**Background**

Sheet metal stockholders and laser cutting shops feed their machines with single sheets from a stack. With clamps and slings this takes two people and marks the sheet. They need a vacuum lifting beam that hangs from the hall crane, so that one person can pick, guide and lay down a sheet. We are a welding and machining shop and plan 60 a year.

**Goals**

- Lift 1000 kg of flat steel sheet, held level.
- Take sheets from 2000 x 1000 mm to 4000 x 2000 mm, 2 to 25 mm thick, with every pad in use. No sheet edge may stand more than 500 mm outside the pads.
- One person changes the sheet size without tools.
- The operator stands at the long side. Handle and grip control lie within 400 mm of the edge of a 2 m wide sheet. The handle takes 300 N in any direction.
- Land safely where pad heights differ by 20 mm.
- After a power failure, hold the full load for 5 minutes, with a visible and audible warning.
- Releasing the sheet takes two separate actions.

**Constraints**

- EN 13155. At the vacuum where the warning starts, each pad holds twice its load. Twice the rated load leaves no permanent set.
- 1.25 t hoists: own mass at most 250 kg.
- Height at most 720 mm. It hangs from a 2 t bow shackle with a 16 mm pin and a 21 mm jaw.
- Supply at the hook: 400 V three-phase through a red five-pole 16 A IEC 60309 connector. There is no compressed air.
- Dry hall; oily, dusty sheets.
- Works cost at most EUR 6,000.
- Our zinc bath takes pieces up to 2 m long, and the tooling budget pays for one simple mould.

The designer's answer:

**What the sheets ask of the pad field**

The smallest sheet allows a field of 2000 x 1000 mm. The largest needs at least 3000 x 1000 mm, or its edges hang out too far. Along the beam no fixed field does both. Across it only exactly 1000 mm would, with no room to misplace a sheet. So the pads must move both ways.

The full load is 9.81 kN. I set the warning at -0.65 bar. A 310 mm pad, counted as sealing at 290 mm, then holds 0.065 N/mm² x 66,000 mm² = 4.3 kN. Four pads would carry 2.45 kN each, a factor of only 1.75. Six would put a crossarm in the middle, where the hook's head must stand. I take eight pads on four crossarms: 1.23 kN each.

**Arms at the beam's own height**

Arms slung under the beam would be the simplest. But a 60 mm arm under a 110 mm sleeve lies 85 mm lower, and the height grows from 646 to 731 mm, over the limit. So each crossarm is two half arms, bolted between cheek plates on a sleeve, level with the beam.

Closed up, the sleeves touch and the arms stand 260 mm apart, less than a pad's width. The stems therefore hang 52 mm outside the outer arms and 52 mm inside the inner ones. Neighbouring pads are then 364 mm apart and clear each other by 54 mm.

Motors on the slides would add cost and cables for a setting that a hand makes in seconds. A clamp lever holds each sleeve; a sprung 12 mm pin drops into one of seven arm holes, 64 mm apart, for each pad.

**A beam that is also the tank**

With all arms out, two crossarms hang at 1412 and 1152 mm from the middle. Each carries 2.45 kN and weighs about 25 kg. The beam is S355 tube, 100 x 100 x 5 mm. Its weakest section is the drain hole 120 mm from the middle: 6.4 kN m on 47.6 cm³ gives 135 MPa, even if the head adds nothing. Doubled, that is 270 MPa, below the 355 MPa yield. An 80 mm tube of the same wall would see about 215 MPa at the middle and yield at double load.

Two welded bulkheads close off 23.5 litres inside, which saves a separate tank. The beam is sawn and drilled. At 3 m it doesn't fit the zinc bath, so its weldment is sprayed with zinc silicate.

**Sleeves and half arms without slop**

A bought tube as sleeve has a seam inside and a loose tolerance. I bend a channel from 4 mm plate to the measured beam and weld a floor into it on a mandrel. The bore is 102 mm, 1 mm clear a side.

A half arm is 60 x 60 x 4 mm tube. Take the worst pad at 1.8 kN, as worked out below, and 608 mm out. The outer of its three bolts then carries 1.8 x 473 / 56 + 1.8 = 17 kN. Friction under an ordinary M10 bolt holds about 8 kN on two faces, so the joint would slip and the arm droop. Fitted bolts with an 11 mm shank, in holes reamed through cheeks and crush tubes, take it at 90 MPa in double shear. The price is that each arm stays with its own saddle.

**Eight pads that share one load**

On a stiff plate, rigid stems would leave the load to a few pads. Each stem therefore hangs on a polyurethane spring of 290 N/mm, which yields 4 mm at the mean load. A pad that sits 2 mm off, by setting or by the beam's bending, takes 1.23 + 0.58 = 1.8 kN. Its factor is 4.3 / 1.8 = 2.4.

Twice that pull is 3.6 kN. A spring 30 mm wide and 20 mm long is good for only 2 kN, so I take one of 38 x 36 mm, which bears 3.6 kN at 12.5 mm. Beside the carrier it would rub. The stem guide therefore ends 10 mm above the carrier, in a 44 mm seat, and is long enough to keep the stop tube in its lower bush when the spring is fully down.

A softer coil spring presses the pad down on landing and gives 35 mm of travel. Even if the lifter's whole 204 kg rested on these springs when parked, they would yield 34 mm.

A 2 mm sheet that spans 1216 mm between stems slopes by 4 to 5 degrees at its supports, taken as simply supported. The ball joint allows 10 degrees. The pad hangs on its ball by a greased bronze seat in a turned steel hub.

The pad core is turned aluminium; steel would add 36 kg over eight pads. The lip is NBR because of the oil, and is the one moulded piece. It stretches over the core and is changed by hand.

**The head and its eye**

The laser-cut lifting plate is 12 mm thick and passes through the shackle's 21 mm jaw. The eye is 74 mm wide and about 90 mm high. The hook load is 11.8 kN. The 23 mm of plate above the eye, taken as built in at both ends, sees 11.8 kN x 74 mm / 8 over 1067 mm³, or about 100 MPa. The plate is welded to a 10 mm base, which eight M10 bolts hold to angles on the beam's flanks. A window in the plate lets the pump sit in the middle.

**Vacuum from a motor, and what happens without it**

With no air at the hook, an ejector is out. A dry vane pump of 10 m³/h runs straight on a 0.37 kW motor at 1400 rpm, which gives 2.5 N m. Ideal compression needs at most 100,000 Pa x 0.00278 m³/s / e = 102 W; the rest covers friction and losses.

No pad has a shut-off of its own: one push there would vent it, and every sheet hangs on all eight. Air runs from each pad to a manifold on the arm, then to the head, a filter, the hand slide valve, the tank, a check valve and the pump. If the power fails, the check valve shuts and the tank feeds the pads. The worst pad keeps its factor of two down to -0.55 bar. From -0.8 bar the tank can swallow 0.25 x 23.5 = 5.9 litres of air, so leaks may reach 1.2 l/min over 5 minutes. If the power fails just short of the warning, at -0.65 bar, only 2.4 litres are left, or 0.47 l/min.

A vacuum switch on the pads' side of the filter drives a sounder and an amber lamp from a battery. The switch in the model closes at -0.65 bar and opens, which starts the warning, only at a weaker vacuum; it must be replaced by one that opens at -0.65 bar. A thumb button locks the slide valve at grip and must be pressed before the valve moves.

**Made in sixties, not thousands**

Plates are laser-cut, tubes sawn, round parts turned and air blocks milled. The alarm box is printed in nylon, since a second mould isn't in the budget. Pump, valves, fittings, plungers, levers, bushes and the electrics, except the alarm's circuit board, are bought. Main hoses are 12 mm and branches 10 mm. A brass extension holds each pad hose's elbow 94 mm out from the arm's manifold, which saves as much hose. Coils behind the sleeves pay out as the arms move, and arched hoses follow the pads. They hang free and can snag. A hose torn off in mid-lift lets air into all eight pads and drops the sheet, so coils and arches need guards over their full travel, whose shape and mass are still to be worked out. The model that follows doesn't yet have these guards, and they must be in it before release.

**Putting it together and keeping it going**

The beam is welded and leak-tested first, then gets its head with pump and electrics. Each crossarm is built on the bench with its manifold and pads, and slides on from the beam's end: inner ones first, then outer ones, then the stop screws. The handle comes last. To change a carrier, one unplugs its hose, takes off the arm's cap and the stop screw with its nut, and lifts the plunger.

**Check against the brief**

- 1000 kg, level and with twice the hold: met while the sheet is picked up at its middle and no pad sits more than 2 mm off, with 2.4 on the worst pad at -0.65 bar. With the outer arms out and the inner ones in, the beam bends by up to 4 mm between them, which puts pads 2 mm off before any error of setting. Both together have to be worked out, then tested.
- Sheet sizes: met. The field is 1794 x 758 mm closed and 3238 x 1526 mm open; the largest sheet overhangs by 381 and 237 mm.
- Sheet thickness: thick sheets met, up to 1000 kg. The largest 2 mm sheet is to be tested; the inner arms must stand well in, or it sags over 2.2 m between them.
- Size change without tools: met.
- Handle: met. On a 2 m sheet the bar is 220 mm from the edge and the valve's axis 300 mm. A sideways 300 N moves the bar about 9 mm and bends each plate to at most 150 N x 733 mm / 820 mm³ = 134 MPa, below the 355 MPa yield.
- Uneven landing: met while the hook still carries the lifter, with 35 mm of travel. Set right down on uneven ground, the highest pads reach their stops. Whether it stands safely then is still to be worked out; if not, the pad springs must be stiffer.
- Five-minute hold: to be tested from -0.65 bar, against the lower leak limit above.
- Warning: works without mains; its loudness in the hall is to be tested.
- Two-action release: met. The thumb button must be pressed before the slide valve moves, and no other valve vents a pad.
- No set at twice the load: to be tested. By calculation, beam and arm bolts stay below yield and the load springs within their 3.6 kN, but the eye depends on its built-in ends. Hinged, it would see about 410 MPa and yield, so the head, from eye to deck angles, must first be worked out as a frame.
- EN 13155 as a whole: missed while a snagged hose can drop the sheet. Once the guards are on, to be tested.
- Mass: not shown until the hose guards are weighed. Without them it is an estimated 204 kg, which leaves them 46 kg.
- Height: met, 646 mm, or 658 mm with the load springs fully down.
- Shackle and supply connector: met.
- Oily, dusty sheets: to be tested. The lip is NBR and a filter guards valve and pump, but grip on oil when the load swings isn't proven.
- Zinc bath and one mould: met, with the beam sprayed.
- Cost: not costed; prices and shop hours must be added up against the EUR 6,000. Hand settings, the tank in the beam, stock tube and laser-cut plate serve it.

One more weak spot: only friction holds the crossarms between their stops. At 8 N m a lever presses with about 3.3 kN, which holds about 1 kN along the beam. The pull of a swinging load has to be set against that before release; if it is more, each sleeve needs a second clamp lever beside the first, since holes for pins like the carriers' would open the tank.

design.py (build123d, millimetres) builds the pieces and their assembly, and ends with product, the parts list, where each made piece names the folder of its shop programs. Its other words: bodies: what moves as one, the first standing still; joins: how the copies of a body hold; joints: a tree, each at 0 in the pose drawn; stops: copies that meet at the end of a range; followers: pushed along until they touch; springs: their two ends; cables: drawn only; order: each copy with the way it comes from, and how far; show: about six seconds of the product at work; stands: false if it is held, hung or bolted down; mounted: what a wall, door or bench holds; carries: the load of its use; yearly: how many are made in a year; spec: the ratings, loads, sizes and flows of such a product; drives: what moves each axis; tools: tool points with their payload. Part 1 of 3:

FILE: design.py
"""Crane-hung vacuum lifting beam for sheet metal: eight sprung pads on four sliding crossarms, 1000 kg."""

import math
from collections import namedtuple

from build123d import *


PX, NX, PY, NY, UP, DOWN = (1, 0, 0), (-1, 0, 0), (0, 1, 0), (0, -1, 0), (0, 0, 1), (0, 0, -1)
ON_BASE = (Align.CENTER, Align.CENTER, Align.MIN)
SIDES = (-1, 1)

Thread = namedtuple("Thread", "d pitch drill")
M4, M5, M6, M8, M10 = Thread(4, 0.7, 3.3), Thread(5, 0.8, 4.2), Thread(6, 1, 5), Thread(8, 1.25, 6.8), Thread(10, 1.5, 8.5)
M12, M14, M12_FINE, M20_FINE = Thread(12, 1.75, 10.2), Thread(14, 2, 12), Thread(12, 1.5, 10.5), Thread(20, 1.5, 18.5)
M8_FINE, M16_FINE, M22_FINE = Thread(8, 1, 7), Thread(16, 1.5, 14.5), Thread(22, 1.5, 20.5)
G14, G38, G12 = Thread(13.16, 1.337, 11.8), Thread(16.66, 1.337, 15.25), Thread(20.96, 1.814, 19)  # ISO 228 G1/4, G3/8, G1/2
# A drilled hole: its mouth, direction, drill and full depth; if tapped, its thread and the thread's length.
Bore = namedtuple("Bore", "at along d depth thread length blind", defaults=(None, 0, False))


def tapped(at, along, thread, length, depth=None):
    return Bore(at, along, thread.drill, depth or length, thread, length, depth is not None)


# Beam, which is also the vacuum tank
BEAM_LENGTH, BEAM, BEAM_R, BEAM_Z = 3000, 100, 10, 155
BEAM_WALL = 5
BEAM_TOP = BEAM_Z + BEAM / 2
BEAM_STOP_X, STOP_HEAD, BEAM_CAP_DEPTH = 1480, 16, 10
BULKHEAD_X, BULKHEAD_T, WELD_GAP = 1454, 6, 0.3
STOCK_GAP = 0.8  # a side, where a cut plate fits into or over rolled or bent stock
TANK_PORT_X, TANK_PORT_Z = 195, -15
DRAIN_X = 120
Boss = namedtuple("Boss", "d height hole thread")
TANK_BOSS, PORT_BOSS, CLAMP_BOSS, PLUNGER_BOSS = Boss(32, 16, 25, G12), Boss(25, 14, 18, G14), Boss(25, 16, 17, M12), Boss(30, 28, 25, M20_FINE)
PILOT_LENGTH, PILOT_PLAY, EDGE = 3, 0.2, 0.5
VENT = tapped((-30, -30, BULKHEAD_T), DOWN, G14, BULKHEAD_T)  # vents the seal weld and admits the cavity wax; plugged for plating and in use
BEAM_HOLES = [
    *[Bore((s * BEAM_STOP_X, 0, BEAM / 2), DOWN, 10.5, BEAM_WALL) for s in SIDES],
    Bore((-TANK_PORT_X, -BEAM / 2, TANK_PORT_Z), PY, TANK_BOSS.hole, BEAM_WALL),
    Bore((DRAIN_X, 0, -BEAM / 2), UP, PORT_BOSS.hole, BEAM_WALL),
]

# Crossarms: where each stands, the way to the head, and the side that carries the stems
INNER_ARM_X, SLEEVE_LENGTH = 430, 260
OUTER_ARM_X = INNER_ARM_X + SLEEVE_LENGTH
Station = namedtuple("Station", "x inward stem")
STATIONS = [Station(-OUTER_ARM_X, 1, -1), Station(-INNER_ARM_X, 1, 1), Station(INNER_ARM_X, -1, -1), Station(OUTER_ARM_X, -1, 1)]
PADS = [(station, side) for station in STATIONS for side in SIDES]
SLEEVE, SLEEVE_WALL, SLEEVE_R, SLEEVE_TAIL = 110, 4, 12, 60
SLEEVE_BORE = SLEEVE - 2 * SLEEVE_WALL
SLEEVE_NOSE = SLEEVE_LENGTH - SLEEVE_TAIL
ARM_TRAVEL = BEAM_STOP_X - STOP_HEAD / 2 - SLEEVE_TAIL - OUTER_ARM_X
SADDLE_T, SLEEVE_WINDOW = 6, SLEEVE + 2 * STOCK_GAP
COLLAR_WIDTH, COLLAR_HEIGHT = 156, 128
CHEEK_GAP, CHEEK_TOP, CHEEK_REACH = 61, 75, 152  # the cheeks are welded 0.4 wider, and drawn as the bolts close them
CHEEK_OUTLINE = [(48, CHEEK_TOP, 12), (84, 42, 30), (CHEEK_REACH, 36, 8)]
BRIDGE_WIDTH = 56
CLAMP_X, LEVER_LENGTH, LEVER_STUD, LEVER_ANGLE = 114, 63, 32, 34
ARM, ARM_R, ARM_ROOT, ARM_TIP, ARM_CAP_T = 60, 8, 62, 666, 4
ARM_WALL, CRUSH_D, CRUSH_WALL = 4, 16, 3
FITTED_D, FITTED_SHANK, FITTED_LENGTH = 11, 70.5, 90  # DIN 609 M10: a k6 shank in H7 holes
ARM_BOLTS = [(79, -13), (79, 13), (135, 0)]
CHEEK_HOLES = [Bore((s * y, z, SADDLE_T), DOWN, FITTED_D, SADDLE_T) for y, z in ARM_BOLTS for s in SIDES]
INDEX_FIRST, INDEX_PITCH, INDEX_COUNT, INDEX_HOLE, ARM_STOP_Y = 224, 64, 7, 14, 647
INDEX_SPAN = INDEX_PITCH * (INDEX_COUNT - 1)
ARM_HOLES = [
    *[Bore((0, INDEX_FIRST + k * INDEX_PITCH, ARM / 2), DOWN, INDEX_HOLE, ARM_WALL) for k in range(INDEX_COUNT)],
    Bore((0, ARM_STOP_Y, ARM / 2), DOWN, 10.5, ARM_WALL),
    *[Bore((ARM / 2, y, z), NX, CRUSH_D + 0.2, ARM) for y, z in ARM_BOLTS],
]

# Pad carriers
CARRIER, CARRIER_WALL, CARRIER_R, CARRIER_LENGTH = 70, 6, 12, 50
CARRIER_BORE, CARRIER_BORE_R = ARM + 0.8, 6.5  # milled
CARRIER_HOLES = [Bore((0, 0, CARRIER / 2), DOWN, PLUNGER_BOSS.hole, CARRIER_WALL)]
CARRIER_RANGE = [CHEEK_REACH + CARRIER_LENGTH / 2 - INDEX_FIRST, ARM_STOP_Y - STOP_HEAD / 2 - CARRIER_LENGTH / 2 - INDEX_FIRST]
PLUNGER_Z = BEAM_Z + CARRIER / 2 + PLUNGER_BOSS.height
KNOB_D, KNOB_FOOT, KNOB_TOP = 38, 26, 55
PIN_D, PIN_TIP, PIN_STROKE, PLUNGER_THREAD, PLUNGER_SPRING_Z = 12, -41, 10, 22, (-8, 20)
GUIDE_D, GUIDE_FOOT, GUIDE_TOP, GUIDE_BEAD_D, GUIDE_BEAD_T = 34, 112, 200, 37, 3
GUIDE_SEAT_D, GUIDE_SEAT_T = 44, 4  # under the load spring, clear above the carrier
STEM_OFFSET = CARRIER / 2 + GUIDE_D / 2
SPRING_POCKET, SPRING_TOP = 26, 182
BUSH_D, BUSH_LENGTH, BUSH_FLANGE, BUSH_FLANGE_T, BUSH_PRESS = 18, 17, 24, 1, 0.04
LOWER_BUSH_D, LOWER_BUSH_LENGTH = 28, 12

# Stems and pads, with heights from the pad's face
STEM_D, STEM_PLAY, STEM_TOP, STEM_THREAD, STEM_CHAMFER = 16, 0.08, 257, 22, 1.5
LOAD_SPRING_D, LOAD_SPRING_BORE, LOAD_SPRING_LENGTH, LOAD_TRAVEL = 38, 15.5, 36, 12.5  # 290 N/mm: shares the lifted load between the pads
WASHER_Z, WASHER_D, WASHER_T, NUT_T = GUIDE_TOP + LOAD_SPRING_LENGTH, 44, 3, 7
NUT_Z = WASHER_Z + WASHER_T
BALL_D, BALL_Z, BALL_PLAY, SWIVEL = 28, 42, 0.1, 10
SHOULDER_D, SHOULDER_Z, SHOULDER_TOP, NECK_R = 19.5, 60, 63, 1.5
PAD_TRAVEL, STOP_TUBE_D = 35, 25
STOP_TUBE_BORE, STOP_TUBE_PRESS, SPRING_FOOT = 22.5, 0.03, 73
SPRING_D, SPRING_WIRE, SPRING_COILS, SPRING_FREE = 21.7, 2.5, 12, 128  # 4.7 N/mm: the lifter parks on 25 of the travel
HUB_D, HUB_TOP, HUB_R, HUB_FLANGE, HUB_FLANGE_T, HUB_PCD = 64, 55, 12, 94, 5, 78
SPIGOT_D, SPIGOT_PLAY, SPIGOT_LENGTH, POCKET_Z, CENTRE_ANGLE = 44, 0.1, 2.3, 30.5, 120
INSERT_D, INSERT_TOP = 36, 50
PAD_D, PAD_TOP, CORE_FACE_D, PAD_PORT_R = 310, 33, 208, 80
CORE_D, CORE_Z, CORE_RIM_TOP, LIP_PRESS = 256, 14, 28, 0.08  # the lip is drawn as it sits, stretched by 2%
LIP_FLOOR_Z, RIB_Z, RIB_WIDTH, RIB_RADII, BEARING_RING = 11, 8, 6, (20, 44, 68, 92), (114, 128)  # the sheet lies on the ribs
CHANNELS, CHANNEL_WIDTH, PORT_SLOT, PORT_SLOT_ANGLE = 6, 8, 14, 45
HUB_SCREWS = [(HUB_PCD / 2 * math.cos(a), HUB_PCD / 2 * math.sin(a)) for a in map(math.radians, range(45, 360, 90))]
HUB_HOLES = [Bore((x, y, PAD_TOP), UP, 6.6, HUB_FLANGE_T) for x, y in HUB_SCREWS]
CORE_HOLES = [*[tapped((x, y, PAD_TOP), DOWN, M6, 13, 15.5) for x, y in HUB_SCREWS], tapped((PAD_PORT_R, 0, PAD_TOP), DOWN, G14, PAD_TOP - CORE_Z)]

# Head
DECK_LENGTH, DECK_WIDTH, DECK_T = 2 * (INNER_ARM_X - SLEEVE_NOSE), 220, 10
DECK_TOP = BEAM_TOP + DECK_T
ANGLE_WIDTH, ANGLE_HEIGHT, ANGLE_T = (DECK_WIDTH - BEAM) / 2, 40, 6
SNIPE = 10  # clears the angle's R6 root, which is drawn sharp
DECK_BOLT_X, DECK_BOLT_Y = (-190, -140, 140, 190), 82
ANGLE_HOLES = [Bore((x, DECK_BOLT_Y - BEAM / 2, 0), UP, 11, ANGLE_T) for x in DECK_BOLT_X]
PLATE_WIDTH, PLATE_T, PLATE_SHOULDER, CROWN_R, PLATE_SLOPE = 400, 12, 506, 105, 41
WINDOW_WIDTH, WINDOW_TOP, WINDOW_CORNER = 220, 506, 34
EYE_WIDTH, EYE_FOOT, EYE_SIDE, EYE_TOP = 74, 533, 616, 624
SIDE_T, SIDE_FOOT, SIDE_HEAD, SIDE_TOP = 8, 100, 70, 498
SIDE_X = PLATE_WIDTH / 2 + SIDE_T
BLOCK_SCREWS = [(-12, 433), (-12, 467)]
HANDLE_SCREWS = [(28, 285), (28, 243), (-25, 243)]
SIDE_HOLES = [*[tapped((y, z, SIDE_T), DOWN, M8, SIDE_T) for y, z in HANDLE_SCREWS], *[tapped((y, z, SIDE_T), DOWN, M5, SIDE_T) for y, z in BLOCK_SCREWS]]

# Pump, on IEC 80 feet
BUFFER_D, BUFFER_HEIGHT, BUFFER_X, BUFFER_Y = 25, 40, 92, 42
BUFFERS = [(sx * BUFFER_X, sy * BUFFER_Y) for sx in SIDES for sy in SIDES]
BASE_HOLES = [tapped((x, y, DECK_T), DOWN, M8, DECK_T) for x, y in BUFFERS]
SHELF_Z, SHELF_T, SHELF_WIDTH, SHELF_FRONT, SHELF_EAR = DECK_TOP + BUFFER_HEIGHT, 6, 166, -109, 13
SHELF_EARTH = tapped((-BUFFER_X, -8, SHELF_T), DOWN, M6, SHELF_T)
SHAFT_HEIGHT, FOOT_T = 80, 10
PUMP_FEET = [(s * 62.5, y) for s in SIDES for y in (-77, 23)]
PUMP_Z = SHELF_Z + SHELF_T + SHAFT_HEIGHT
MOTOR_R, SHIELD_R, FRAME_Y, COWL_Y, COWL_TIP_R = 75, 78, (-72, 60), (-160, -92), 64
TERMINAL_BOX, TERMINAL_Y, TERMINAL_TOP, TERMINAL_GLAND_Z = (70, 82), -6, 106, 92
STATOR_R, ROTOR_R, CORE_Y, SHAFT_D, BEARING_Y = 64, 35, (-40, 28), 17, (-88, 57)
CHAMBER_R, VANE_ROTOR_R, CHAMBER_Y, VANE_HEIGHT, VANE_T, VANE_OFFSET = 50, 45, (75, 135), 35, 4, 16
CHAMBER_OFFSET = CHAMBER_R - VANE_ROTOR_R - 0.1
VANE_ANGLES = range(0, 360, 90)
END_PLATE_Y, PUMP_END, PUMP_PORT_X = 145, 205, 30

# Handle
HANDLE_T, BAR_Y, BAR_Z, BAR_D, BAR_WALL, BAR_LENGTH, BAR_LUG_R = 8, -780, 418, 25, 2, 740, 25
GRIP_LENGTH, GRIP_D, GRIP_END = 148, 33, 5
VALVE_Y, VALVE_Z, LUG_SCREWS = -700, 450, [(-657, 386), (-697, 395)]

CLIP_AT, CLIP_SLOPE, CLIP_FLOOR, CLIP_HEIGHT = (-380, 331), 12, 2.5, 14
CLIP_HOLE = tapped((*CLIP_AT, HANDLE_T), DOWN, M5, HANDLE_T)

# Vacuum circuit
MAIN_HOSE, BRANCH_HOSE, STUD_LENGTH, SOCKET_DEPTH = 12, 10, 8, 12
Valve = namedtuple("Valve", "flats inlet stroke sleeve outlet core d bore ports")
MAIN_VALVE = Valve(30, 19, 14, 56, 30, 28, 46, 10, 8)
BUTTON_D, BUTTON_Z, BUTTON_STROKE, BUTTON_SEAT, BUTTON_SPRING = 20, 82.5, 3.5, 25, 8  # safety catch under the sleeve
GATE_D, GATE_T, VENT_GAP = 36, 5, 1.2
ARMING_OFFSET, ARMING_NOSE, ARMING_TAIL, ARMING_STROKE = 21, 13, 24, 1.5  # limit switch behind the valve
GALLERY_D = 9
ELBOW_REACH, RING_T, FITTING_LENGTH = 27, 4, 24
ARM_ELBOW, PAD_ELBOW, FEED_ELBOW, FEED_REACH = 22, 32, 22, 36
EXTENSION, EXTENSION_BORE = 94, 8
TEE_BRANCH, TEE_LENGTH, TEE_FACE, CHECK_LENGTH = 32, 56, 20, 52
ARM_BLOCK, ARM_BLOCK_SCREWS, BLOCK_R = (44, 50, 30), [(-15, -15), (-15, 15)], 2
ARM_BLOCK_Z = BEAM_Z + CHEEK_TOP + ARM_BLOCK[2] / 2
ARM_BLOCK_HOLES = [
    Bore((0, -ARM_BLOCK[1] / 2, 0), PY, GALLERY_D, ARM_BLOCK[1]),
    *[tapped((0, s * ARM_BLOCK[1] / 2, 0), (0, -s, 0), G14, 11, 14) for s in SIDES],
    tapped((ARM_BLOCK[0] / 2, 0, 0), NX, G14, 11, ARM_BLOCK[0] / 2 - 1),
    *[Bore((x, y, ARM_BLOCK[2] / 2), DOWN, 5.5, ARM_BLOCK[2]) for x, y in ARM_BLOCK_SCREWS],
]
BRIDGE_HOLES = [tapped((x, y, SADDLE_T), DOWN, M5, SADDLE_T) for x, y in ARM_BLOCK_SCREWS]
HEAD_BLOCK, HEAD_BLOCK_Z, GALLERY_Y, OUTLETS_Z = (30, 50, 74), 455, 5, (-3, 22)
REAR_OUTLETS_Z = (-14, 6, 26)
HEAD_BLOCK_X = -SIDE_X - HEAD_BLOCK[0] / 2
HEAD_BLOCK_HOLES = [
    Bore((0, GALLERY_Y, -HEAD_BLOCK[2] / 2), UP, GALLERY_D, HEAD_BLOCK[2] - 13, blind=True),
    tapped((0, GALLERY_Y, -HEAD_BLOCK[2] / 2), UP, G12, 12, 17),
    *[tapped((-HEAD_BLOCK[0] / 2, GALLERY_Y, z), PX, G14, 10.2, 14) for z in OUTLETS_Z],
    *[tapped((0, HEAD_BLOCK[1] / 2, z), NY, G14, 10.2, 19) for z in REAR_OUTLETS_Z],
    *[Bore((-HEAD_BLOCK[0] / 2, y, z - HEAD_BLOCK_Z), PX, 5.5, HEAD_BLOCK[0]) for y, z in BLOCK_SCREWS],
]
GAUGE_BLOCK, GAUGE_Z, GAUGE_X, GAUGE_D, GAUGE_DEPTH, DIAL_D = (55, 44, 48), 450, 247, 76, 40, 63
GAUGE_BLOCK_X = SIDE_X + GAUGE_BLOCK[0] / 2
GAUGE_BLOCK_HOLES = [
    Bore((GAUGE_X - GAUGE_BLOCK_X, -GAUGE_BLOCK[1] / 2, 0), PY, GALLERY_D, GAUGE_BLOCK[1]),
    *[tapped((GAUGE_X - GAUGE_BLOCK_X, s * GAUGE_BLOCK[1] / 2, 0), (0, -s, 0), G14, 11, 14) for s in SIDES],
    tapped((GAUGE_X - GAUGE_BLOCK_X, 0, GAUGE_BLOCK[2] / 2), DOWN, G14, 11, GAUGE_BLOCK[2] / 2 - 1),
    *[Bore((GAUGE_BLOCK[0] / 2, y, z - GAUGE_Z), NX, 5.5, GAUGE_BLOCK[0]) for y, z in BLOCK_SCREWS],
]
SENSOR_LENGTH = 48
FILTER_X, FILTER_Z, FILTER_OUT, FILTER_WIDTH, FILTER_SCREWS = 155, 420, 70, 70, [(-15, 30), (15, 30)]

# Electrics: each box has x across, y up and z out of the lifting plate
INLET_AT, INLET_BOX, INLET_SCREW_Y, INLET_TILT, INLET_D, INLET_BARREL, INLET_SHROUD = (-152, 445), (78, 90, 26), 30, 12, 68, 66, 62
SHROUD_D, SHROUD_BORE, SHROUD_DEPTH, PIN_CIRCLE, POLE_PIN, EARTH_PIN, KEY_WIDTH, KEY_REACH = 56.1, 48.8, 37, 26.5, 5, 7, 6, 31  # IEC 60309-2, 16 A, 3P+N+E, 6h
INLET_PINS = PolarLocations(PIN_CIRCLE / 2, 5, 90).locations
INLET_AXIS = Location((0, -36, 50), (INLET_TILT - 90, 0, 0))
SWITCH_AT, SWITCH_BOX, SWITCH_SCREW_Y, SWITCH_LID = (-158, 331), (76, 96, 46), 32, 13
ALARM_AT, ALARM_BOX, ALARM_SCREW_Y, ALARM_WALL, END_WALL, LAMP_Z = (153, 346), (72, 112, 51), 36, 3, 8, 32
SWITCH_GLANDS, SWITCH_GLAND_Z, ALARM_GLANDS, ALARM_GLAND_Z = (-24, 0, 24), 28, (-13, 13), 38
ENTRY_X, ENTRY_Z, CABLE_WAY_Z, CABLE_WAY_D, EARTH_X, EARTH_Z = -142, 15, 236, 12, (-150, -128), 272
NIPPLE_D, NIPPLE_BORE, NIPPLE_STUD, SEAL_T, SEAL_GAP = 21, 11, 15, 1.5, 1.25  # sealed way from the inlet into the switch
SWITCH_TOP, INLET_FOOT = SWITCH_AT[1] + SWITCH_BOX[1] / 2, INLET_AT[1] - INLET_BOX[1] / 2
NIPPLE_LENGTH = INLET_FOOT - SWITCH_TOP - 2 * SEAL_GAP
CABLE_WAYS = [SWITCH_AT[0] + x for x in SWITCH_GLANDS] + [ALARM_AT[0] + x for x in ALARM_GLANDS]
BOX_SCREWS = [(x, z + s * y) for (x, z), y in ((INLET_AT, INLET_SCREW_Y), (SWITCH_AT, SWITCH_SCREW_Y), (ALARM_AT, ALARM_SCREW_Y)) for s in SIDES]
PLATE_HOLES = [
    *[Bore((x, z, 0), UP, 4.5, PLATE_T) for x, z in BOX_SCREWS],
    *[tapped((x, EARTH_Z, 0), UP, M6, PLATE_T) for x in EARTH_X],
    *[tapped((FILTER_X + x, FILTER_Z + y, 0), UP, M5, 7, 9) for x, y in FILTER_SCREWS],
]
LID_SCREWS = [(sx * 29, sy * (ALARM_BOX[1] - END_WALL) / 2) for sx in SIDES for sy in SIDES]
ALARM_ENTRIES = [*[(x, -ALARM_BOX[1] / 2, ALARM_GLAND_Z) for x in ALARM_GLANDS], (0, -ALARM_BOX[1] / 2, 16)]
ALARM_HOLES = [*[Bore(at, PY, 12.4, END_WALL) for at in ALARM_ENTRIES], Bore((0, ALARM_BOX[1] / 2, LAMP_Z), NY, 12.4, END_WALL)]
SOUNDER_AT, SOUNDER_D, SOUNDER_HEIGHT, SOUNDER_TAIL, READY_AT, READY_TAIL = (0, 20), 43, 12, 11, (-18, -14), 9  # in the lid
PANEL_NUT, PANEL_NUT_T = 15, 3
BOARD, BOARD_Z, BATTERY = (62, 72, 1.6), 28, (53, 45, 21)
BOARD_SCREWS = [(sx * 26, sy * 31) for sx in SIDES for sy in SIDES]
SOCKETS = {"supply": (-14, -25), "sensor": (12, -25), "lamp": (16, 28), "battery": (-16, 28), "lid": (22, 19)}


def outline(points, plane=Plane.XY):
    """A closed outline through (u, v) corners; a third number rounds that corner."""
    with BuildSketch(plane) as sketch:
        with BuildLine():
            Polyline(*[p[:2] for p in points], close=True)
        make_face()
        for u, v, radius in (p for p in points if len(p) == 3):
            fillet(sketch.vertices().sort_by_distance((u, v, 0))[0], radius)
    return sketch.sketch


def mirrored(points):
    """The right half of an outline, followed by its left half."""
    return [*points, *[(-p[0], *p[1:]) for p in reversed(points) if p[0]]]


def across(y):
    """The plane square to the pump's shaft at y; a negative extrusion runs toward the pump's head."""
    return Plane.XZ.offset(-y)


def facing(at, way, x_dir=None):
    """Places a piece with its z along way."""
    return Plane(at, x_dir=x_dir or (PY if way[0] else PX), z_dir=way).location


def rod(d, at, way, length, mode=Mode.ADD):
    with Locations(facing(at, way)):
        Cylinder(d / 2, length, align=ON_BASE, mode=mode)


def hexagon(flats, z):
    with BuildSketch(Plane.XY.offset(z)) as sketch:
        RegularPolygon(flats / 2, 6, major_radius=False)
    return sketch.sketch


def rounded(width, height, radius, plane=Plane.XY, wall=0):
    """A rectangle with round corners; with a wall, the section of a tube."""
    with BuildSketch(plane) as sketch:
        RectangleRounded(width, height, radius)
        if wall:
            RectangleRounded(width - 2 * wall, height - 2 * wall, radius - wall, mode=Mode.SUBTRACT)
    return sketch.sketch


def drill(holes):
    """Cuts the holes; a blind one ends in the point of a 118 degree drill."""
    for hole in holes:
        rod(hole.d, hole.at, hole.along, hole.depth, Mode.SUBTRACT)
        if hole.blind:
            with Locations(facing(Vector(hole.at) + Vector(hole.along) * hole.depth, hole.along)):
                Cone(hole.d / 2, 0, 0.3 * hole.d, align=ON_BASE, mode=Mode.SUBTRACT)
        if hole.thread:
            rod(hole.thread.d, hole.at, hole.along, hole.length, Mode.SUBTRACT)


def make_ring(bore, d, length):
    with BuildPart() as ring:
        Cylinder(d / 2, length, align=ON_BASE)
        Hole(bore / 2)
    return ring.part


# ---- Beam


def make_beam():
    with BuildPart() as beam:
        extrude(rounded(BEAM, BEAM, BEAM_R, Plane.YZ, BEAM_WALL), BEAM_LENGTH / 2, both=True)
        drill(BEAM_HOLES)
    return beam.part


def make_bulkhead():
    size = BEAM - 2 * BEAM_WALL - 2 * STOCK_GAP
    with BuildPart() as bulkhead:
        extrude(rounded(size, size, BEAM_R - BEAM_WALL + 1), BULKHEAD_T)
        drill([VENT])
    return bulkhead.part


def boss_profile(boss):
    pilot, r = (boss.hole - PILOT_PLAY) / 2, boss.d / 2
    return [(pilot - EDGE, -PILOT_LENGTH), (pilot, EDGE - PILOT_LENGTH), (pilot, 0), (r, 0), (r, boss.height - EDGE), (r - EDGE, boss.height)]


def weld_boss(boss):
    with BuildPart() as part:
        revolve(outline([(0, -PILOT_LENGTH), *boss_profile(boss), (0, boss.height)], Plane.XZ))
        Hole(boss.thread.d / 2)
    return part.part


def make_tank_boss():
    return weld_boss(TANK_BOSS)


def make_port_boss():
    return weld_boss(PORT_BOSS)


def make_clamp_boss():
    return weld_boss(CLAMP_BOSS)


def make_plunger_boss():
    return weld_boss(PLUNGER_BOSS)


def make_deck_angle():
    section = [(0, 0), (ANGLE_WIDTH, 0), (ANGLE_WIDTH, ANGLE_T), (ANGLE_T, ANGLE_T), (ANGLE_T, ANGLE_HEIGHT), (0, ANGLE_HEIGHT)]
    with BuildPart() as angle:
        extrude(outline(section, Plane.YZ), DECK_LENGTH / 2, both=True)
        drill(ANGLE_HOLES)
    return angle.part


def make_head_rib():
    """A cradle under the beam that props the deck angles."""
    top, step, gap = BEAM / 2 - ANGLE_T, BEAM / 2 - ANGLE_HEIGHT - 8, BEAM / 2 + STOCK_GAP
    lower = [(y, -z, r) for y, z, r in CHEEK_OUTLINE]
    leg = gap + ANGLE_T
    half = [*lower, (CHEEK_REACH, 0, 8), (DECK_WIDTH / 2 - 4, top), (leg + SNIPE, top), (leg, top - SNIPE), (leg, step, 3), (gap, step), (gap, -BEAM / 2, BEAM_R - 3)]
    with BuildPart() as rib:
        extrude(outline(mirrored(half)), SADDLE_T, UP)
    return rib.part


def make_beam_cap():
    size = BEAM - 2 * BEAM_WALL + 0.06
    with BuildPart() as cap:
        extrude(rounded(size, size, BEAM_R - BEAM_WALL), -3)
        extrude(rounded(size, size, BEAM_R - BEAM_WALL, wall=2), -BEAM_CAP_DEPTH)
    return cap.part


# ---- Crossarms


def make_sleeve():
    """A bent channel, with no seam inside. It has the clamp's hole in both legs, and so serves on either side of the head."""
    outer, inner = SLEEVE / 2, SLEEVE_BORE / 2
    half = [(outer, outer, SLEEVE_R), (outer, -outer), (inner, -outer), (inner, inner, SLEEVE_R - SLEEVE_WALL)]
    with BuildPart() as sleeve:
        extrude(outline(mirrored(half), Plane.YZ.offset(-SLEEVE_TAIL)), SLEEVE_LENGTH, PX)
        rod(CLAMP_BOSS.hole, (CLAMP_X, -outer, 0), PY, SLEEVE, Mode.SUBTRACT)
    return sleeve.part


def make_sleeve_floor():
    """Closes the channel, welded on a mandrel of the bore's size"""
    with BuildPart() as floor:
        extrude(rounded(SLEEVE_LENGTH, SLEEVE_BORE, 1), SLEEVE_WALL)
    return floor.part


def sleeve_window():
    """The plate is tacked as it rests on the sleeve's top, with the fitting play below."""
    side, top = SLEEVE_WINDOW / 2, SLEEVE / 2
    return outline(mirrored([(side, top - SLEEVE_WINDOW, 1.5), (side, top, SLEEVE_R - 1)]))


def make_cheek():
    half = [*[(y, -z, r) for y, z, r in CHEEK_OUTLINE], *reversed(CHEEK_OUTLINE)]
    with BuildPart() as cheek:
        extrude(outline(mirrored(half)), SADDLE_T, UP)
        extrude(sleeve_window(), SADDLE_T, UP, mode=Mode.SUBTRACT)
        drill(CHEEK_HOLES)
    return cheek.part


def make_collar():
    with BuildPart() as collar:
        extrude(rounded(COLLAR_WIDTH, COLLAR_HEIGHT, 10), SADDLE_T)
        extrude(sleeve_window(), SADDLE_T, UP, mode=Mode.SUBTRACT)
    return collar.part


def make_bridge():
    with BuildPart() as bridge:
        extrude(rounded(CHEEK_GAP, BRIDGE_WIDTH, 1), SADDLE_T)
        drill(BRIDGE_HOLES)
    return bridge.part


def make_arm():
    with BuildPart() as arm:
        extrude(rounded(ARM, ARM, ARM_R, across(ARM_TIP), ARM_WALL), ARM_TIP - ARM_ROOT)
        drill(ARM_HOLES)
    return arm.part


def make_crush_tube():
    """Welded through the arm, so that its bolt clamps solid steel from cheek to cheek. Reamed in line with the cheeks, with the arm held level."""
    return make_ring(FITTED_D, CRUSH_D, CHEEK_GAP)


def make_arm_cap():
    size = ARM - 2 * ARM_WALL + 0.06
    with BuildPart() as cap:
        extrude(rounded(ARM, ARM, ARM_R), ARM_CAP_T)
        fillet(cap.edges().group_by(Axis.Z)[-1], 2)
        extrude(rounded(size, size, ARM_R - ARM_WALL + 0.5, wall=2), -9)
    return cap.part


def make_clamp_lever():
    """Adjustable hand lever; the stud's tip is the origin."""
    with BuildPart() as lever:
        revolve(outline([(0, 0), (5, 0), (M12.d / 2, 1), (M12.d / 2, LEVER_STUD), (9.5, LEVER_STUD), (9.5, 42), (12.5, 43), (11.5, 64, 2), (0, 64)], Plane.XZ))
        extrude(outline([(6, 47), (LEVER_LENGTH, 66, 3), (LEVER_LENGTH, 74, 3), (6, 61)], Plane.XZ), 6.5, both=True)
    return lever.part


def make_lever_button():
    with BuildPart() as button:
        revolve(outline([(0, 64), (8, 64), (8, 68, 2), (0, 68)], Plane.XZ))
    return button.part


# ---- Carriers


def make_carrier():
    with BuildPart() as carrier:
        extrude(rounded(CARRIER, CARRIER, CARRIER_R, Plane.XZ), CARRIER_LENGTH / 2, both=True)
        extrude(rounded(CARRIER_BORE, CARRIER_BORE, CARRIER_BORE_R, Plane.XZ), CARRIER_LENGTH / 2, both=True, mode=Mode.SUBTRACT)
        drill(CARRIER_HOLES)
    return carrier.part


LOWER_SEAT_TOP, GUIDE_CEILING = GUIDE_FOOT + LOWER_BUSH_LENGTH, SPRING_TOP + BUSH_FLANGE_T
GUIDE_OUTSIDE = [(GUIDE_SEAT_D / 2 - EDGE, GUIDE_TOP), (GUIDE_SEAT_D / 2, GUIDE_TOP - EDGE), (GUIDE_SEAT_D / 2, GUIDE_TOP - GUIDE_SEAT_T),
                 (GUIDE_D / 2, GUIDE_TOP - GUIDE_SEAT_T), (GUIDE_D / 2, GUIDE_FOOT + GUIDE_BEAD_T), (GUIDE_BEAD_D / 2 - EDGE, GUIDE_FOOT + GUIDE_BEAD_T),
                 (GUIDE_BEAD_D / 2, GUIDE_FOOT + GUIDE_BEAD_T - EDGE), (GUIDE_BEAD_D / 2, GUIDE_FOOT + EDGE), (GUIDE_BEAD_D / 2 - EDGE, GUIDE_FOOT)]


def guide_bore(stock=0):
    """From the foot up: the lower bush's seat, the spring's pocket and the upper bush's seat."""
    lower, upper = LOWER_BUSH_D / 2, BUSH_D / 2
    return [(lower + EDGE, GUIDE_FOOT), (lower - stock, GUIDE_FOOT + EDGE + stock), (lower - stock, LOWER_SEAT_TOP), (SPRING_POCKET / 2, LOWER_SEAT_TOP),
            (SPRING_POCKET / 2, GUIDE_CEILING), (upper + EDGE, GUIDE_CEILING), (upper - stock, GUIDE_CEILING + EDGE + stock), (upper - stock, GUIDE_TOP)]


def make_stem_guide():
    with BuildPart() as guide:
        revolve(outline([*GUIDE_OUTSIDE, *guide_bore()], Plane.XZ))
    return guide.part


def make_guide_bush():
    """Its flange seats the pad's spring. The bore is drawn as it is once pressed in."""
    with BuildPart() as bush:
        rod(BUSH_D + BUSH_PRESS, (0, 0, 0), UP, BUSH_LENGTH)
        chamfer(bush.edges().sort_by(Axis.Z)[-1], EDGE)
        rod(BUSH_FLANGE, (0, 0, 0), UP, BUSH_FLANGE_T)
        Hole(STEM_D / 2)
    return bush.part


def make_lower_bush():
    with BuildPart() as bush:
        rod(LOWER_BUSH_D + BUSH_PRESS, (0, 0, 0), UP, LOWER_BUSH_LENGTH)
        chamfer(bush.edges().sort_by(Axis.Z)[-1], EDGE)
        Hole(STOP_TUBE_D / 2)
    return bush.part


def make_plunger_body():
    with BuildPart() as body:
        rod(M20_FINE.d, (0, 0, -PLUNGER_THREAD), UP, PLUNGER_THREAD + KNOB_FOOT)
        extrude(hexagon(22, 0), 16)
        rod(PIN_D + 0.1, (0, 0, PLUNGER_SPRING_Z[1]), DOWN, 50, Mode.SUBTRACT)
        Hole(7.1 / 2)
    return body.part


def make_plunger_knob():
    pin = [(0, PIN_TIP), (PIN_D / 2 - 1, PIN_TIP), (PIN_D / 2, PIN_TIP + 1), (PIN_D / 2, PLUNGER_SPRING_Z[0]), (3.5, PLUNGER_SPRING_Z[0]), (3.5, KNOB_FOOT)]
    knob = [(10, KNOB_FOOT), (8.5, 42, 6), (KNOB_D / 2, 46, 2), (KNOB_D / 2, KNOB_TOP - 3, 3), (6, KNOB_TOP, 20), (0, KNOB_TOP)]
    with BuildPart() as plunger:
        revolve(outline(pin + knob, Plane.XZ))
    return plunger.part


# ---- Stems and pads

SEAT_R = BALL_D / 2 + BALL_PLAY
NECK_Z = BALL_Z + math.sqrt(BALL_D**2 - STEM_D**2) / 2
# The thread is smaller than the shank, so that it passes clear through the guide bush; a cone leads the shank in.
SHANK_R, PRESS_R = (STEM_D - STEM_PLAY) / 2, (STEM_D + STOP_TUBE_PRESS) / 2
SHANK_TOP = STEM_TOP - STEM_THREAD - 1.5 * M14.pitch
STEM_PROFILE = [(M14.d / 2 - STEM_CHAMFER, STEM_TOP), (M14.d / 2, STEM_TOP - STEM_CHAMFER), (M14.d / 2, SHANK_TOP), (SHANK_R, SHANK_TOP - 2),
                (SHANK_R, SPRING_FOOT), (PRESS_R, SPRING_FOOT - EDGE), (PRESS_R, SHOULDER_TOP), (SHOULDER_D / 2, SHOULDER_TOP)]


def make_stem():
    r = STEM_D / 2
    with BuildPart() as stem:
        with BuildSketch(Plane.XZ) as profile:
            with BuildLine():
                ThreePointArc((0, BALL_Z - BALL_D / 2), (BALL_D / 2, BALL_Z), (r, NECK_Z))
                Polyline((r, NECK_Z), (r, SHOULDER_Z), (SHOULDER_D / 2, SHOULDER_Z), *reversed(STEM_PROFILE), (0, STEM_TOP), (0, BALL_Z - BALL_D / 2))
            make_face()
            fillet([profile.vertices().sort_by_distance((r, z, 0))[0] for z in (NECK_Z, SHOULDER_Z)], NECK_R)
        revolve()
    return stem.part


STOP_TUBE_TOP, STOP_TUBE_R = SPRING_TOP - PAD_TRAVEL, (STOP_TUBE_D - STEM_PLAY) / 2
STOP_TUBE_OUTSIDE = [(STOP_TUBE_R - 0.3, STOP_TUBE_TOP), (STOP_TUBE_R, STOP_TUBE_TOP - 1), (STOP_TUBE_R, SHOULDER_TOP + EDGE), (STOP_TUBE_R - EDGE, SHOULDER_TOP)]
STOP_TUBE_INSIDE = [(STOP_TUBE_BORE / 2, STOP_TUBE_TOP), (STOP_TUBE_BORE / 2, SPRING_FOOT), (STEM_D / 2, SPRING_FOOT), (STEM_D / 2, SHOULDER_TOP + EDGE), (STEM_D / 2 + EDGE, SHOULDER_TOP)]


def make_stop_tube():
    """Pressed on the stem, it houses the spring, runs in the lower bush, and ends the pad's travel before the spring is solid."""
    with BuildPart() as tube:
        revolve(outline([*STOP_TUBE_OUTSIDE, *reversed(STOP_TUBE_INSIDE)], Plane.XZ))
    return tube.part


def make_pad_spring():
    return make_ring(SPRING_D - 2 * SPRING_WIRE, SPRING_D, SPRING_TOP - SPRING_FOOT)


def make_load_spring():
    """Grips the stem under the washer, and lands on the guide's top."""
    return make_ring(LOAD_SPRING_BORE, LOAD_SPRING_D, LOAD_SPRING_LENGTH)


# The stem's neck lands on the rim of the hub's mouth at full swivel. The mouth is narrower than the ball, which so stays captive without its insert.
MOUTH_R = (STEM_D / 2 + BALL_PLAY) / math.cos(math.radians(SWIVEL)) + (HUB_TOP - BALL_Z) * math.tan(math.radians(SWIVEL))
HUB_FOOT, SPIGOT_R, INSERT_R = PAD_TOP - SPIGOT_LENGTH, (SPIGOT_D - SPIGOT_PLAY) / 2, (INSERT_D - SPIGOT_PLAY) / 2
HUB_UNDERSIDE = [(SPIGOT_R - EDGE, HUB_FOOT), (SPIGOT_R, HUB_FOOT + EDGE), (SPIGOT_R, PAD_TOP), (HUB_FLANGE / 2, PAD_TOP), (HUB_FLANGE / 2, PAD_TOP + HUB_FLANGE_T - 1)]
HUB_DOME = [(MOUTH_R, HUB_TOP), (HUB_D / 2, HUB_TOP, HUB_R), (HUB_D / 2, PAD_TOP + HUB_FLANGE_T, 1), (HUB_FLANGE / 2 - 1, PAD_TOP + HUB_FLANGE_T)]
HUB_SOCKET = [(INSERT_D / 2 + EDGE, HUB_FOOT), (INSERT_D / 2, HUB_FOOT + EDGE), (INSERT_D / 2, INSERT_TOP), (MOUTH_R + 1.5, INSERT_TOP), (MOUTH_R, HUB_TOP - 1)]
INSERT_OUTSIDE = [(INSERT_R - EDGE, HUB_FOOT), (INSERT_R, HUB_FOOT + EDGE), (INSERT_R, INSERT_TOP - EDGE), (INSERT_R - EDGE, INSERT_TOP)]


def make_pad_hub():
    with BuildPart() as hub:
        revolve(outline([*HUB_UNDERSIDE, *reversed(HUB_DOME), *reversed(HUB_SOCKET)], Plane.XZ))
        drill(HUB_HOLES)
    return hub.part


def make_ball_insert():
    """The greased seat over the ball, on which the load hangs."""
    bore = [(SEAT_R - 4, INSERT_TOP), (SEAT_R - 4, BALL_Z), (SEAT_R, BALL_Z), (SEAT_R, HUB_FOOT + EDGE), (SEAT_R + EDGE, HUB_FOOT)]
    with BuildPart() as insert:
        with BuildSketch(Plane.XZ):
            add(outline([*INSERT_OUTSIDE, *bore]))
            with Locations((0, BALL_Z)):
                Circle(SEAT_R, mode=Mode.SUBTRACT)
        revolve()
    return insert.part


def core_rim(r):
    return [(CORE_FACE_D / 2, CORE_RIM_TOP, 1), (r, CORE_RIM_TOP, 4), (r, CORE_Z + 1), (r - 1, CORE_Z)]


CORE_PROFILE = [(CORE_FACE_D / 2, PAD_TOP), *core_rim(CORE_D / 2)]
CENTRE_Z = BALL_Z - SEAT_R / math.sin(math.radians(CENTRE_ANGLE / 2))
LIP_OUTSIDE = [(CORE_FACE_D / 2, PAD_TOP), (131, PAD_TOP, 8), (137, 20, 8), (PAD_D / 2 - 0.5, 5, 3), (PAD_D / 2, 0)]
LIP_GROOVE = [*core_rim((CORE_D - LIP_PRESS) / 2), (0, CORE_Z)]
LIP_INSIDE = [  # skirt, bearing ring, ribs and floor
    (PAD_D / 2 - 4, 0), (132, 13, 2), (BEARING_RING[1], RIB_Z, 1), (BEARING_RING[0], RIB_Z, 1), (BEARING_RING[0] - EDGE, LIP_FLOOR_Z),
    *[(r + s * (RIB_WIDTH / 2 + draft), z) for r in reversed(RIB_RADII) for s, draft, z in ((1, EDGE, LIP_FLOOR_Z), (1, 0, RIB_Z), (-1, 0, RIB_Z), (-1, EDGE, LIP_FLOOR_Z))],
    (0, LIP_FLOOR_Z),
]


def make_pad_core():
    """On landing, the ball bears in the cone in the pocket's floor."""
    centre = [(0, CENTRE_Z), ((POCKET_Z - CENTRE_Z) * math.tan(math.radians(CENTRE_ANGLE / 2)), POCKET_Z)]
    pocket = [(SPIGOT_D / 2, POCKET_Z), (SPIGOT_D / 2, PAD_TOP - EDGE), (SPIGOT_D / 2 + EDGE, PAD_TOP)]
    with BuildPart() as core:
        revolve(outline([*centre, *pocket, *CORE_PROFILE, (0, CORE_Z)], Plane.XZ))
        drill(CORE_HOLES)
    return core.part


def lip_channels():
    """Keep every room under the pad open to the port when the ribs lie on the sheet."""
    first, last = RIB_RADII[0] - RIB_WIDTH, BEARING_RING[1] + 5
    with BuildSketch() as sketch:
        with PolarLocations((first + last) / 2, CHANNELS):
            Rectangle(last - first, CHANNEL_WIDTH)
    return sketch.sketch


def lip_slots():
    """Leave the core's port open however the lip is turned."""
    with BuildSketch() as sketch:
        for k in range(CHANNELS):
            with BuildLine(mode=Mode.PRIVATE):
                arc = CenterArc((0, 0), PAD_PORT_R, k * 360 / CHANNELS - PORT_SLOT_ANGLE / 2, PORT_SLOT_ANGLE)
            SlotArc(arc, PORT_SLOT)
    return sketch.sketch


def make_pad_lip():
    """Stretched over the core's rim by hand, and changed the same way. The vacuum draws it tighter."""
    with BuildPart() as lip:
        revolve(outline([*LIP_OUTSIDE, *LIP_INSIDE, *reversed(LIP_GROOVE)], Plane.XZ))
        extrude(lip_channels(), LIP_FLOOR_Z, mode=Mode.SUBTRACT)
        extrude(lip_slots(), CORE_Z, UP, mode=Mode.SUBTRACT)
    return lip.part


# ---- Head and handle


def make_head_base():
    with BuildPart() as base:
        extrude(rounded(DECK_LENGTH, DECK_WIDTH, 5), DECK_T)
        with Locations(*[(x, s * DECK_BOLT_Y) for x in DECK_BOLT_X for s in SIDES]):
            Hole(11 / 2)
        drill(BASE_HOLES)
    return base.part


def make_lifting_plate():
    edge, window, eye = PLATE_WIDTH / 2, WINDOW_WIDTH / 2, EYE_WIDTH / 2
    apex = PLATE_SHOULDER + edge * math.tan(math.radians(PLATE_SLOPE))
    half = [(window - WINDOW_CORNER, WINDOW_TOP, 12), (window, WINDOW_TOP - WINDOW_CORNER, 12), (window, DECK_TOP), (edge, DECK_TOP), (edge, PLATE_SHOULDER, 6), (0, apex, CROWN_R)]
    with BuildPart() as plate:
        extrude(outline(mirrored(half)), PLATE_T, UP)
        extrude(outline(mirrored([(eye, EYE_FOOT, 8), (eye, EYE_SIDE, 10), (0, EYE_TOP, 60)])), PLATE_T, UP, mode=Mode.SUBTRACT)
        with Locations(*[(x, CABLE_WAY_Z) for x in CABLE_WAYS]):
            Hole(CABLE_WAY_D / 2)
        drill(PLATE_HOLES)
    return plate.part


def make_side_plate():
    with BuildPart() as plate:
        extrude(outline(mirrored([(SIDE_FOOT / 2, DECK_TOP), (SIDE_HEAD / 2, SIDE_TOP, 10)])), SIDE_T, UP)
        drill(SIDE_HOLES)
    return plate.part


def make_pump_shelf():
    ear_x, ear_y = BUFFER_X + SHELF_EAR, BUFFER_Y + SHELF_EAR
    with BuildPart() as shelf:
        extrude(outline(mirrored([(SHELF_WIDTH / 2, SHELF_FRONT, 5), (SHELF_WIDTH / 2, -ear_y, 5), (ear_x, -ear_y, 10), (ear_x, ear_y, 10)])), SHELF_T, UP)
        with Locations(*BUFFERS, *PUMP_FEET):
            Hole(9 / 2)
        drill([SHELF_EARTH])
    return shelf.part


def make_handle_plate():
    nose = BAR_Y - BAR_LUG_R
    points = [(46, 226, 8), (46, 299, 20), (-45, 302, 100), (nose + 4, BAR_Z + 30, 23), (nose - 6, BAR_Z - 24, 23), (-80, 226, 150)]
    with BuildPart() as plate:
        extrude(outline(points), HANDLE_T, UP)
        with Locations(*HANDLE_SCREWS):
            Hole(8.6 / 2)
        with Locations(*LUG_SCREWS):
            Hole(6.6 / 2)
        with Locations((BAR_Y, BAR_Z + WELD_GAP)):
            Hole(BAR_D / 2 + WELD_GAP)
        drill([CLIP_HOLE])
    return plate.part


def make_handlebar():
    return make_ring(BAR_D - 2 * BAR_WALL, BAR_D, BAR_LENGTH)


def make_grip():
    """The origin is where the bar's end seats."""
    r, mouth = GRIP_D / 2, GRIP_END - GRIP_LENGTH
    points = [(0, 0), (BAR_D / 2 - 0.2, 0), (BAR_D / 2 - 0.2, mouth), (r + 5, mouth, 1.5), (r + 5, mouth + 5, 1.5), (r - 1, mouth + 9, 3), (r + 1, mouth / 2, 400),
              (r - 0.5, -10, 3), (r + 2.5, -6, 2), (r + 2.5, GRIP_END, 5), (0, GRIP_END)]
    with BuildPart() as grip:
        revolve(outline(points, Plane.XZ))
    return grip.part


LUG_HOLES = [*[tapped((y, z, HANDLE_T), DOWN, M6, HANDLE_T) for y, z in LUG_SCREWS], tapped((VALVE_Y + ARMING_OFFSET, VALVE_Z, HANDLE_T), DOWN, M8_FINE, HANDLE_T)]


def make_valve_lug():
    (near_y, near_z), (_, far_z) = LUG_SCREWS
    back = VALVE_Y + ARMING_OFFSET + 12
    points = [(near_y + 13, near_z - 14, 6), (near_y + 13, near_z + 14, 6), (back, VALVE_Z - 32, 10), (back, VALVE_Z + 21, 20), (VALVE_Y - 21, VALVE_Z + 21, 20), (VALVE_Y - 21, far_z - 10, 6)]
    with BuildPart() as lug:
        extrude(outline(points), HANDLE_T, UP)
        with Locations((VALVE_Y, VALVE_Z)):
            Hole(21.5 / 2)
        drill(LUG_HOLES)
    return lug.part


# ---- Vacuum circuit


def ported_block(size, holes):
    with BuildPart() as block:
        Box(*size)
        fillet(block.edges().filter_by(Axis.Z), BLOCK_R)
        drill(holes)
    return block.part


def make_arm_manifold():
    return ported_block(ARM_BLOCK, ARM_BLOCK_HOLES)


def make_head_manifold():
    return ported_block(HEAD_BLOCK, HEAD_BLOCK_HOLES)


def make_gauge_block():
    return ported_block(GAUGE_BLOCK, GAUGE_BLOCK_HOLES)


def valve_length(valve):
    return valve.inlet + valve.stroke + valve.sleeve + valve.outlet


def valve_rows(valve):
    """Where the inlet's and the outlet's cross holes lie."""
    first = valve.inlet + valve.stroke + 7 + valve.ports / 2
    return first, first + valve.stroke


def make_valve_core(valve, thread):
    """3/2 sleeve valve: two blind bores, whose cross holes the sleeve joins or parts."""
    length, (first, second) = valve_length(valve), valve_rows(valve)
    with BuildPart() as core:
        extrude(hexagon(valve.flats, 0), valve.inlet)
        rod(valve.core, (0, 0, 0), UP, length)
        extrude(hexagon(valve.flats, length), -valve.outlet)
        rod(thread.d, (0, 0, length), DOWN, STUD_LENGTH + 3, Mode.SUBTRACT)
        rod(thread.d, (0, 0, 0), UP, STUD_LENGTH + 3, Mode.SUBTRACT)
        floor = valve.core / 2 + VENT_GAP - BUTTON_STROKE
        revolve(outline([(r, BUTTON_Z + s * (GATE_T / 2 + 0.1)) for r, s in ((floor, -1), (floor, 1), (valve.core, 1), (valve.core, -1))], Plane.XZ), mode=Mode.SUBTRACT)
        rod(valve.bore, (0, 0, first + valve.ports / 2 + 0.5), DOWN, length, Mode.SUBTRACT)
        rod(valve.bore, (0, 0, second - valve.ports / 2 - 0.5), UP, length, Mode.SUBTRACT)
        for z in (first, second):
            rod(valve.ports, (0, -valve.core, z), PY, 2 * valve.core, Mode.SUBTRACT)
    return core.part


def make_valve_sleeve(valve):
    """Drawn open; pushed toward the inlet it shuts that and vents the outlet."""
    start, (first, second) = valve.inlet + valve.stroke, valve_rows(valve)
    end, r, bore = start + valve.sleeve, valve.d / 2, valve.core / 2 + 0.03
    low, high, vent = first - valve.ports / 2 - 0.5, second + valve.ports / 2 + 0.5, second + valve.stroke - valve.ports / 2 - 0.5
    inside = [(bore + VENT_GAP, end), (bore + VENT_GAP, vent), (bore, vent), (bore, high), (bore + 4, high), (bore + 4, low), (bore, low), (bore, start)]
    outside = [(r, start, 1.5), (r, start + 10), (r - 1.5, start + 13), (r - 1.5, end - 13), (r, end - 10), (r, end, 1.5)]
    with BuildPart() as sleeve:
        revolve(outline(inside + outside, Plane.XZ))
        rod(13, (-BUTTON_SEAT, 0, BUTTON_Z), PX, 6)
        rod(GATE_T + 0.1, (-BUTTON_SEAT, 0, BUTTON_Z), PX, 6, Mode.SUBTRACT)
        with BuildSketch(Plane((-BUTTON_STROKE / 2, 0, BUTTON_Z))):
            SlotCenterToCenter(BUTTON_STROKE, GATE_D + 0.1)
        extrude(amount=GATE_T / 2 + 0.1, both=True, mode=Mode.SUBTRACT)
    return sleeve.part


def make_safety_button():
    """A thumb button that travels with the sleeve. Its ring lies in the core's groove, beyond the seals, and locks the sleeve at grip; at release it rides on the plain core."""
    seat = BUTTON_SEAT + BUTTON_SPRING
    with BuildPart() as button:
        rod(BUTTON_D, (-seat - 3, 0, BUTTON_Z), PX, BUTTON_SPRING + 3 - BUTTON_STROKE)
        fillet(button.faces().sort_by(Axis.X)[0].edges(), 2)
        rod(13.4, (-seat, 0, BUTTON_Z), PX, BUTTON_SPRING, Mode.SUBTRACT)
        rod(GATE_T - 0.2, (-seat, 0, BUTTON_Z), PX, seat - GATE_D / 2 - 2)
        with Locations((-BUTTON_STROKE, 0, BUTTON_Z)):
            Cylinder(GATE_D / 2, GATE_T)
            Cylinder(MAIN_VALVE.core / 2 + VENT_GAP, GATE_T, mode=Mode.SUBTRACT)
    return button.part


def make_arming_switch():
    """Screwed through the valve lug; the sleeve presses its plunger at the end of the release stroke."""
    with BuildPart() as switch:
        extrude(hexagon(10, 0), -ARMING_TAIL)
        rod(M8_FINE.d, (0, 0, 0), UP, HANDLE_T + ARMING_NOSE)
        rod(5.05, (0, 0, HANDLE_T + ARMING_NOSE), DOWN, 10, Mode.SUBTRACT)
    return switch.part


def make_arming_plunger():
    with BuildPart() as plunger:
        rod(5, (0, 0, HANDLE_T + MAIN_VALVE.inlet + ARMING_STROKE), DOWN, 15)
        chamfer(plunger.edges().sort_by(Axis.Z)[-1], EDGE)
    return plunger.part

def make_extension():
    """Holds a pad hose's elbow out from the arm's manifold, which saves as much hose."""
    with BuildPart() as extension:
        rod(G14.d, (0, 0, 0), DOWN, STUD_LENGTH)
        extrude(hexagon(17, 0), EXTENSION)
        Hole(EXTENSION_BORE / 2)
        rod(G14.d, (0, 0, EXTENSION), DOWN, STUD_LENGTH + 3, Mode.SUBTRACT)
    return extension.part


def make_elbow(height, reach=ELBOW_REACH, thread=G14, hose=BRANCH_HOSE):
    """Swivel elbow: the stud points down, the hose leaves along x."""
    with BuildPart() as elbow:
        rod(thread.d, (0, 0, 0), DOWN, STUD_LENGTH)
        extrude(hexagon(hose + 7, 0), 7)
        revolve(outline([(0, 7), (hose / 2 + 2.5, 7), (hose / 2 + 2.5, height + hose / 2 + 3, 5), (0, height + hose / 2 + 3)], Plane.XZ))
        rod(hose + 3, (0, 0, height), PX, reach)
        rod(hose + 8, (reach, 0, height), NX, SOCKET_DEPTH + 2)
        rod(hose - 2, (0, 0, -STUD_LENGTH), UP, STUD_LENGTH + height + hose / 2 - 1, Mode.SUBTRACT)
        rod(hose - 3, (0, 0, height), PX, reach, Mode.SUBTRACT)
        rod(hose, (reach, 0, height), NX, SOCKET_DEPTH, Mode.SUBTRACT)
    return elbow.part


def make_release_ring(hose):
    with BuildPart() as ring:
        revolve(outline([(hose / 2, 0), (hose / 2 + 5.5, 0), (hose / 2 + 5.5, RING_T, 1.5), (hose / 2, RING_T)], Plane.XZ))
    return ring.part


def make_fitting(thread, hose, flats, stud=STUD_LENGTH):
    with BuildPart() as fitting:
        rod(thread.d, (0, 0, 0), DOWN, stud)
        extrude(hexagon(flats, 0), 8)
        rod(hose + 6, (0, 0, 0), UP, FITTING_LENGTH)
        chamfer(fitting.edges().sort_by(Axis.Z)[-1], 1)
        Hole(hose / 2 - 1)
        rod(hose, (0, 0, FITTING_LENGTH), DOWN, SOCKET_DEPTH, Mode.SUBTRACT)
    return fitting.part


def make_hose_clip():
    with BuildPart() as clip:
        Box(16, MAIN_HOSE + 5, CLIP_HEIGHT + 4, align=ON_BASE)
        rod(MAIN_HOSE, (-8, 0, CLIP_HEIGHT), PX, 16, Mode.SUBTRACT)
        rod(9.5, (0, 0, CLIP_FLOOR), UP, 2 * CLIP_HEIGHT, Mode.SUBTRACT)
        Hole(5.3 / 2)
    return clip.part


def make_tank_tee():
    with BuildPart() as tee:
        rod(G12.d, (0, 0, 0), DOWN, STUD_LENGTH)
        extrude(hexagon(24, 0), 8)
        rod(23, (0, 0, 0), UP, TEE_LENGTH)
        rod(21, (0, 0, TEE_BRANCH), PX, TEE_FACE)
        Hole(MAIN_HOSE / 2 - 1)
        rod(MAIN_HOSE - 3, (0, 0, TEE_BRANCH), PX, TEE_FACE, Mode.SUBTRACT)
        rod(G38.d, (TEE_FACE, 0, TEE_BRANCH), NX, STUD_LENGTH + 3, Mode.SUBTRACT)
        rod(MAIN_HOSE, (0, 0, TEE_LENGTH), DOWN, SOCKET_DEPTH, Mode.SUBTRACT)
    return tee.part


def make_check_valve():
    with BuildPart() as valve:
        rod(G38.d, (0, 0, 0), DOWN, STUD_LENGTH)
        extrude(hexagon(19, 0), 26)
        rod(17, (0, 0, 0), UP, CHECK_LENGTH)
        Hole(MAIN_HOSE / 2 - 1)
        rod(MAIN_HOSE, (0, 0, CHECK_LENGTH), DOWN, SOCKET_DEPTH, Mode.SUBTRACT)
    return valve.part


def make_tank_plug():
    with BuildPart() as plug:
        rod(G14.d, (0, 0, 0), DOWN, STUD_LENGTH)
        extrude(hexagon(17, 0), 6)
    return plug.part


def make_filter_head():
    """With its wall bracket; z stands out of the wall, y is up."""
    with BuildPart() as head:
        with Locations((0, 12, 0)):
            Box(46, 52, 3, align=ON_BASE)
        Box(24, 24, FILTER_OUT, align=ON_BASE)
        extrude(rounded(34, 52, 8, Plane.YZ.shift_origin((0, 0, FILTER_OUT))), FILTER_WIDTH / 2, both=True)
        for side, x in ((-1, 0), (1, 17)):
            rod(G12.d, (side * FILTER_WIDTH / 2, 0, FILTER_OUT), (-side, 0, 0), STUD_LENGTH + 3, Mode.SUBTRACT)
            rod(11, (x - side * 5, 0, FILTER_OUT), (side, 0, 0), FILTER_WIDTH, Mode.SUBTRACT)
            rod(9, (x, 0, FILTER_OUT), NY, 20, Mode.SUBTRACT)
        with Locations(*FILTER_SCREWS):
            Hole(5.5 / 2)
    return head.part


def make_filter_bowl():
    with BuildPart() as bowl:
        revolve(outline([(22, 0), (25, 0), (24, 70, 10), (0, 70), (0, 67), (21, 67, 7)], Plane.XZ))
    return bowl.part


def make_gauge_case():
    r = GAUGE_D / 2
    with BuildPart() as case:
        revolve(outline([(0, 8), (r, 8, 4), (r, GAUGE_DEPTH, 2), (DIAL_D / 2, GAUGE_DEPTH), (DIAL_D / 2, GAUGE_DEPTH - 8), (0, GAUGE_DEPTH - 8)], Plane.XZ))
        extrude(hexagon(17, 0), 8)
        rod(G14.d, (0, 0, 0), DOWN, STUD_LENGTH)
        rod(3, (0, 0, -STUD_LENGTH), UP, 20, Mode.SUBTRACT)
        rod(2.08, (0, 0, GAUGE_DEPTH - 6), DOWN, 8.5, Mode.SUBTRACT)
        rod(5, (0, 0, GAUGE_DEPTH - 8), DOWN, 2, Mode.SUBTRACT)
    return case.part


def make_gauge_dial():
    with BuildPart() as dial:
        rod(DIAL_D, (0, 0, GAUGE_DEPTH - 8), UP, 2)
        with BuildSketch(Plane.XY.offset(GAUGE_DEPTH - 6)):
            with PolarLocations(25, 11, -45, 270, endpoint=True):
                Rectangle(7, 1)
            with PolarLocations(26.5, 10, -31.5, 243, endpoint=True):
                Rectangle(4, 0.6)
        extrude(amount=-0.4, mode=Mode.SUBTRACT)
        Hole(1.5, GAUGE_DEPTH)
    return dial.part


def make_gauge_needle():
    with BuildPart() as needle:
        rod(7, (0, 0, GAUGE_DEPTH - 5.9), UP, 2)
        rod(2, (0, 0, GAUGE_DEPTH - 5), DOWN, 9)
        rod(4.5, (0, 0, GAUGE_DEPTH - 8.1), DOWN, 1.8)
        extrude(outline([(-8, 5), (17, -17.5), (17.5, -17), (-5, 8)], Plane.XY.offset(GAUGE_DEPTH - 5)), 0.6, UP)
    return needle.part


def make_gauge_window():
    with BuildPart() as window:
        rod(DIAL_D + 0.02, (0, 0, GAUGE_DEPTH - 3), UP, 2)
    return window.part


def make_vacuum_switch():
    with BuildPart() as switch:
        rod(G14.d, (0, 0, 0), DOWN, STUD_LENGTH)
        extrude(hexagon(24, 0), 18)
        revolve(outline([(0, 18), (11.5, 18), (11.5, 38, 3), (5, SENSOR_LENGTH), (0, SENSOR_LENGTH)], Plane.XZ))
        rod(3, (0, 0, -STUD_LENGTH), UP, 16, Mode.SUBTRACT)
    return switch.part
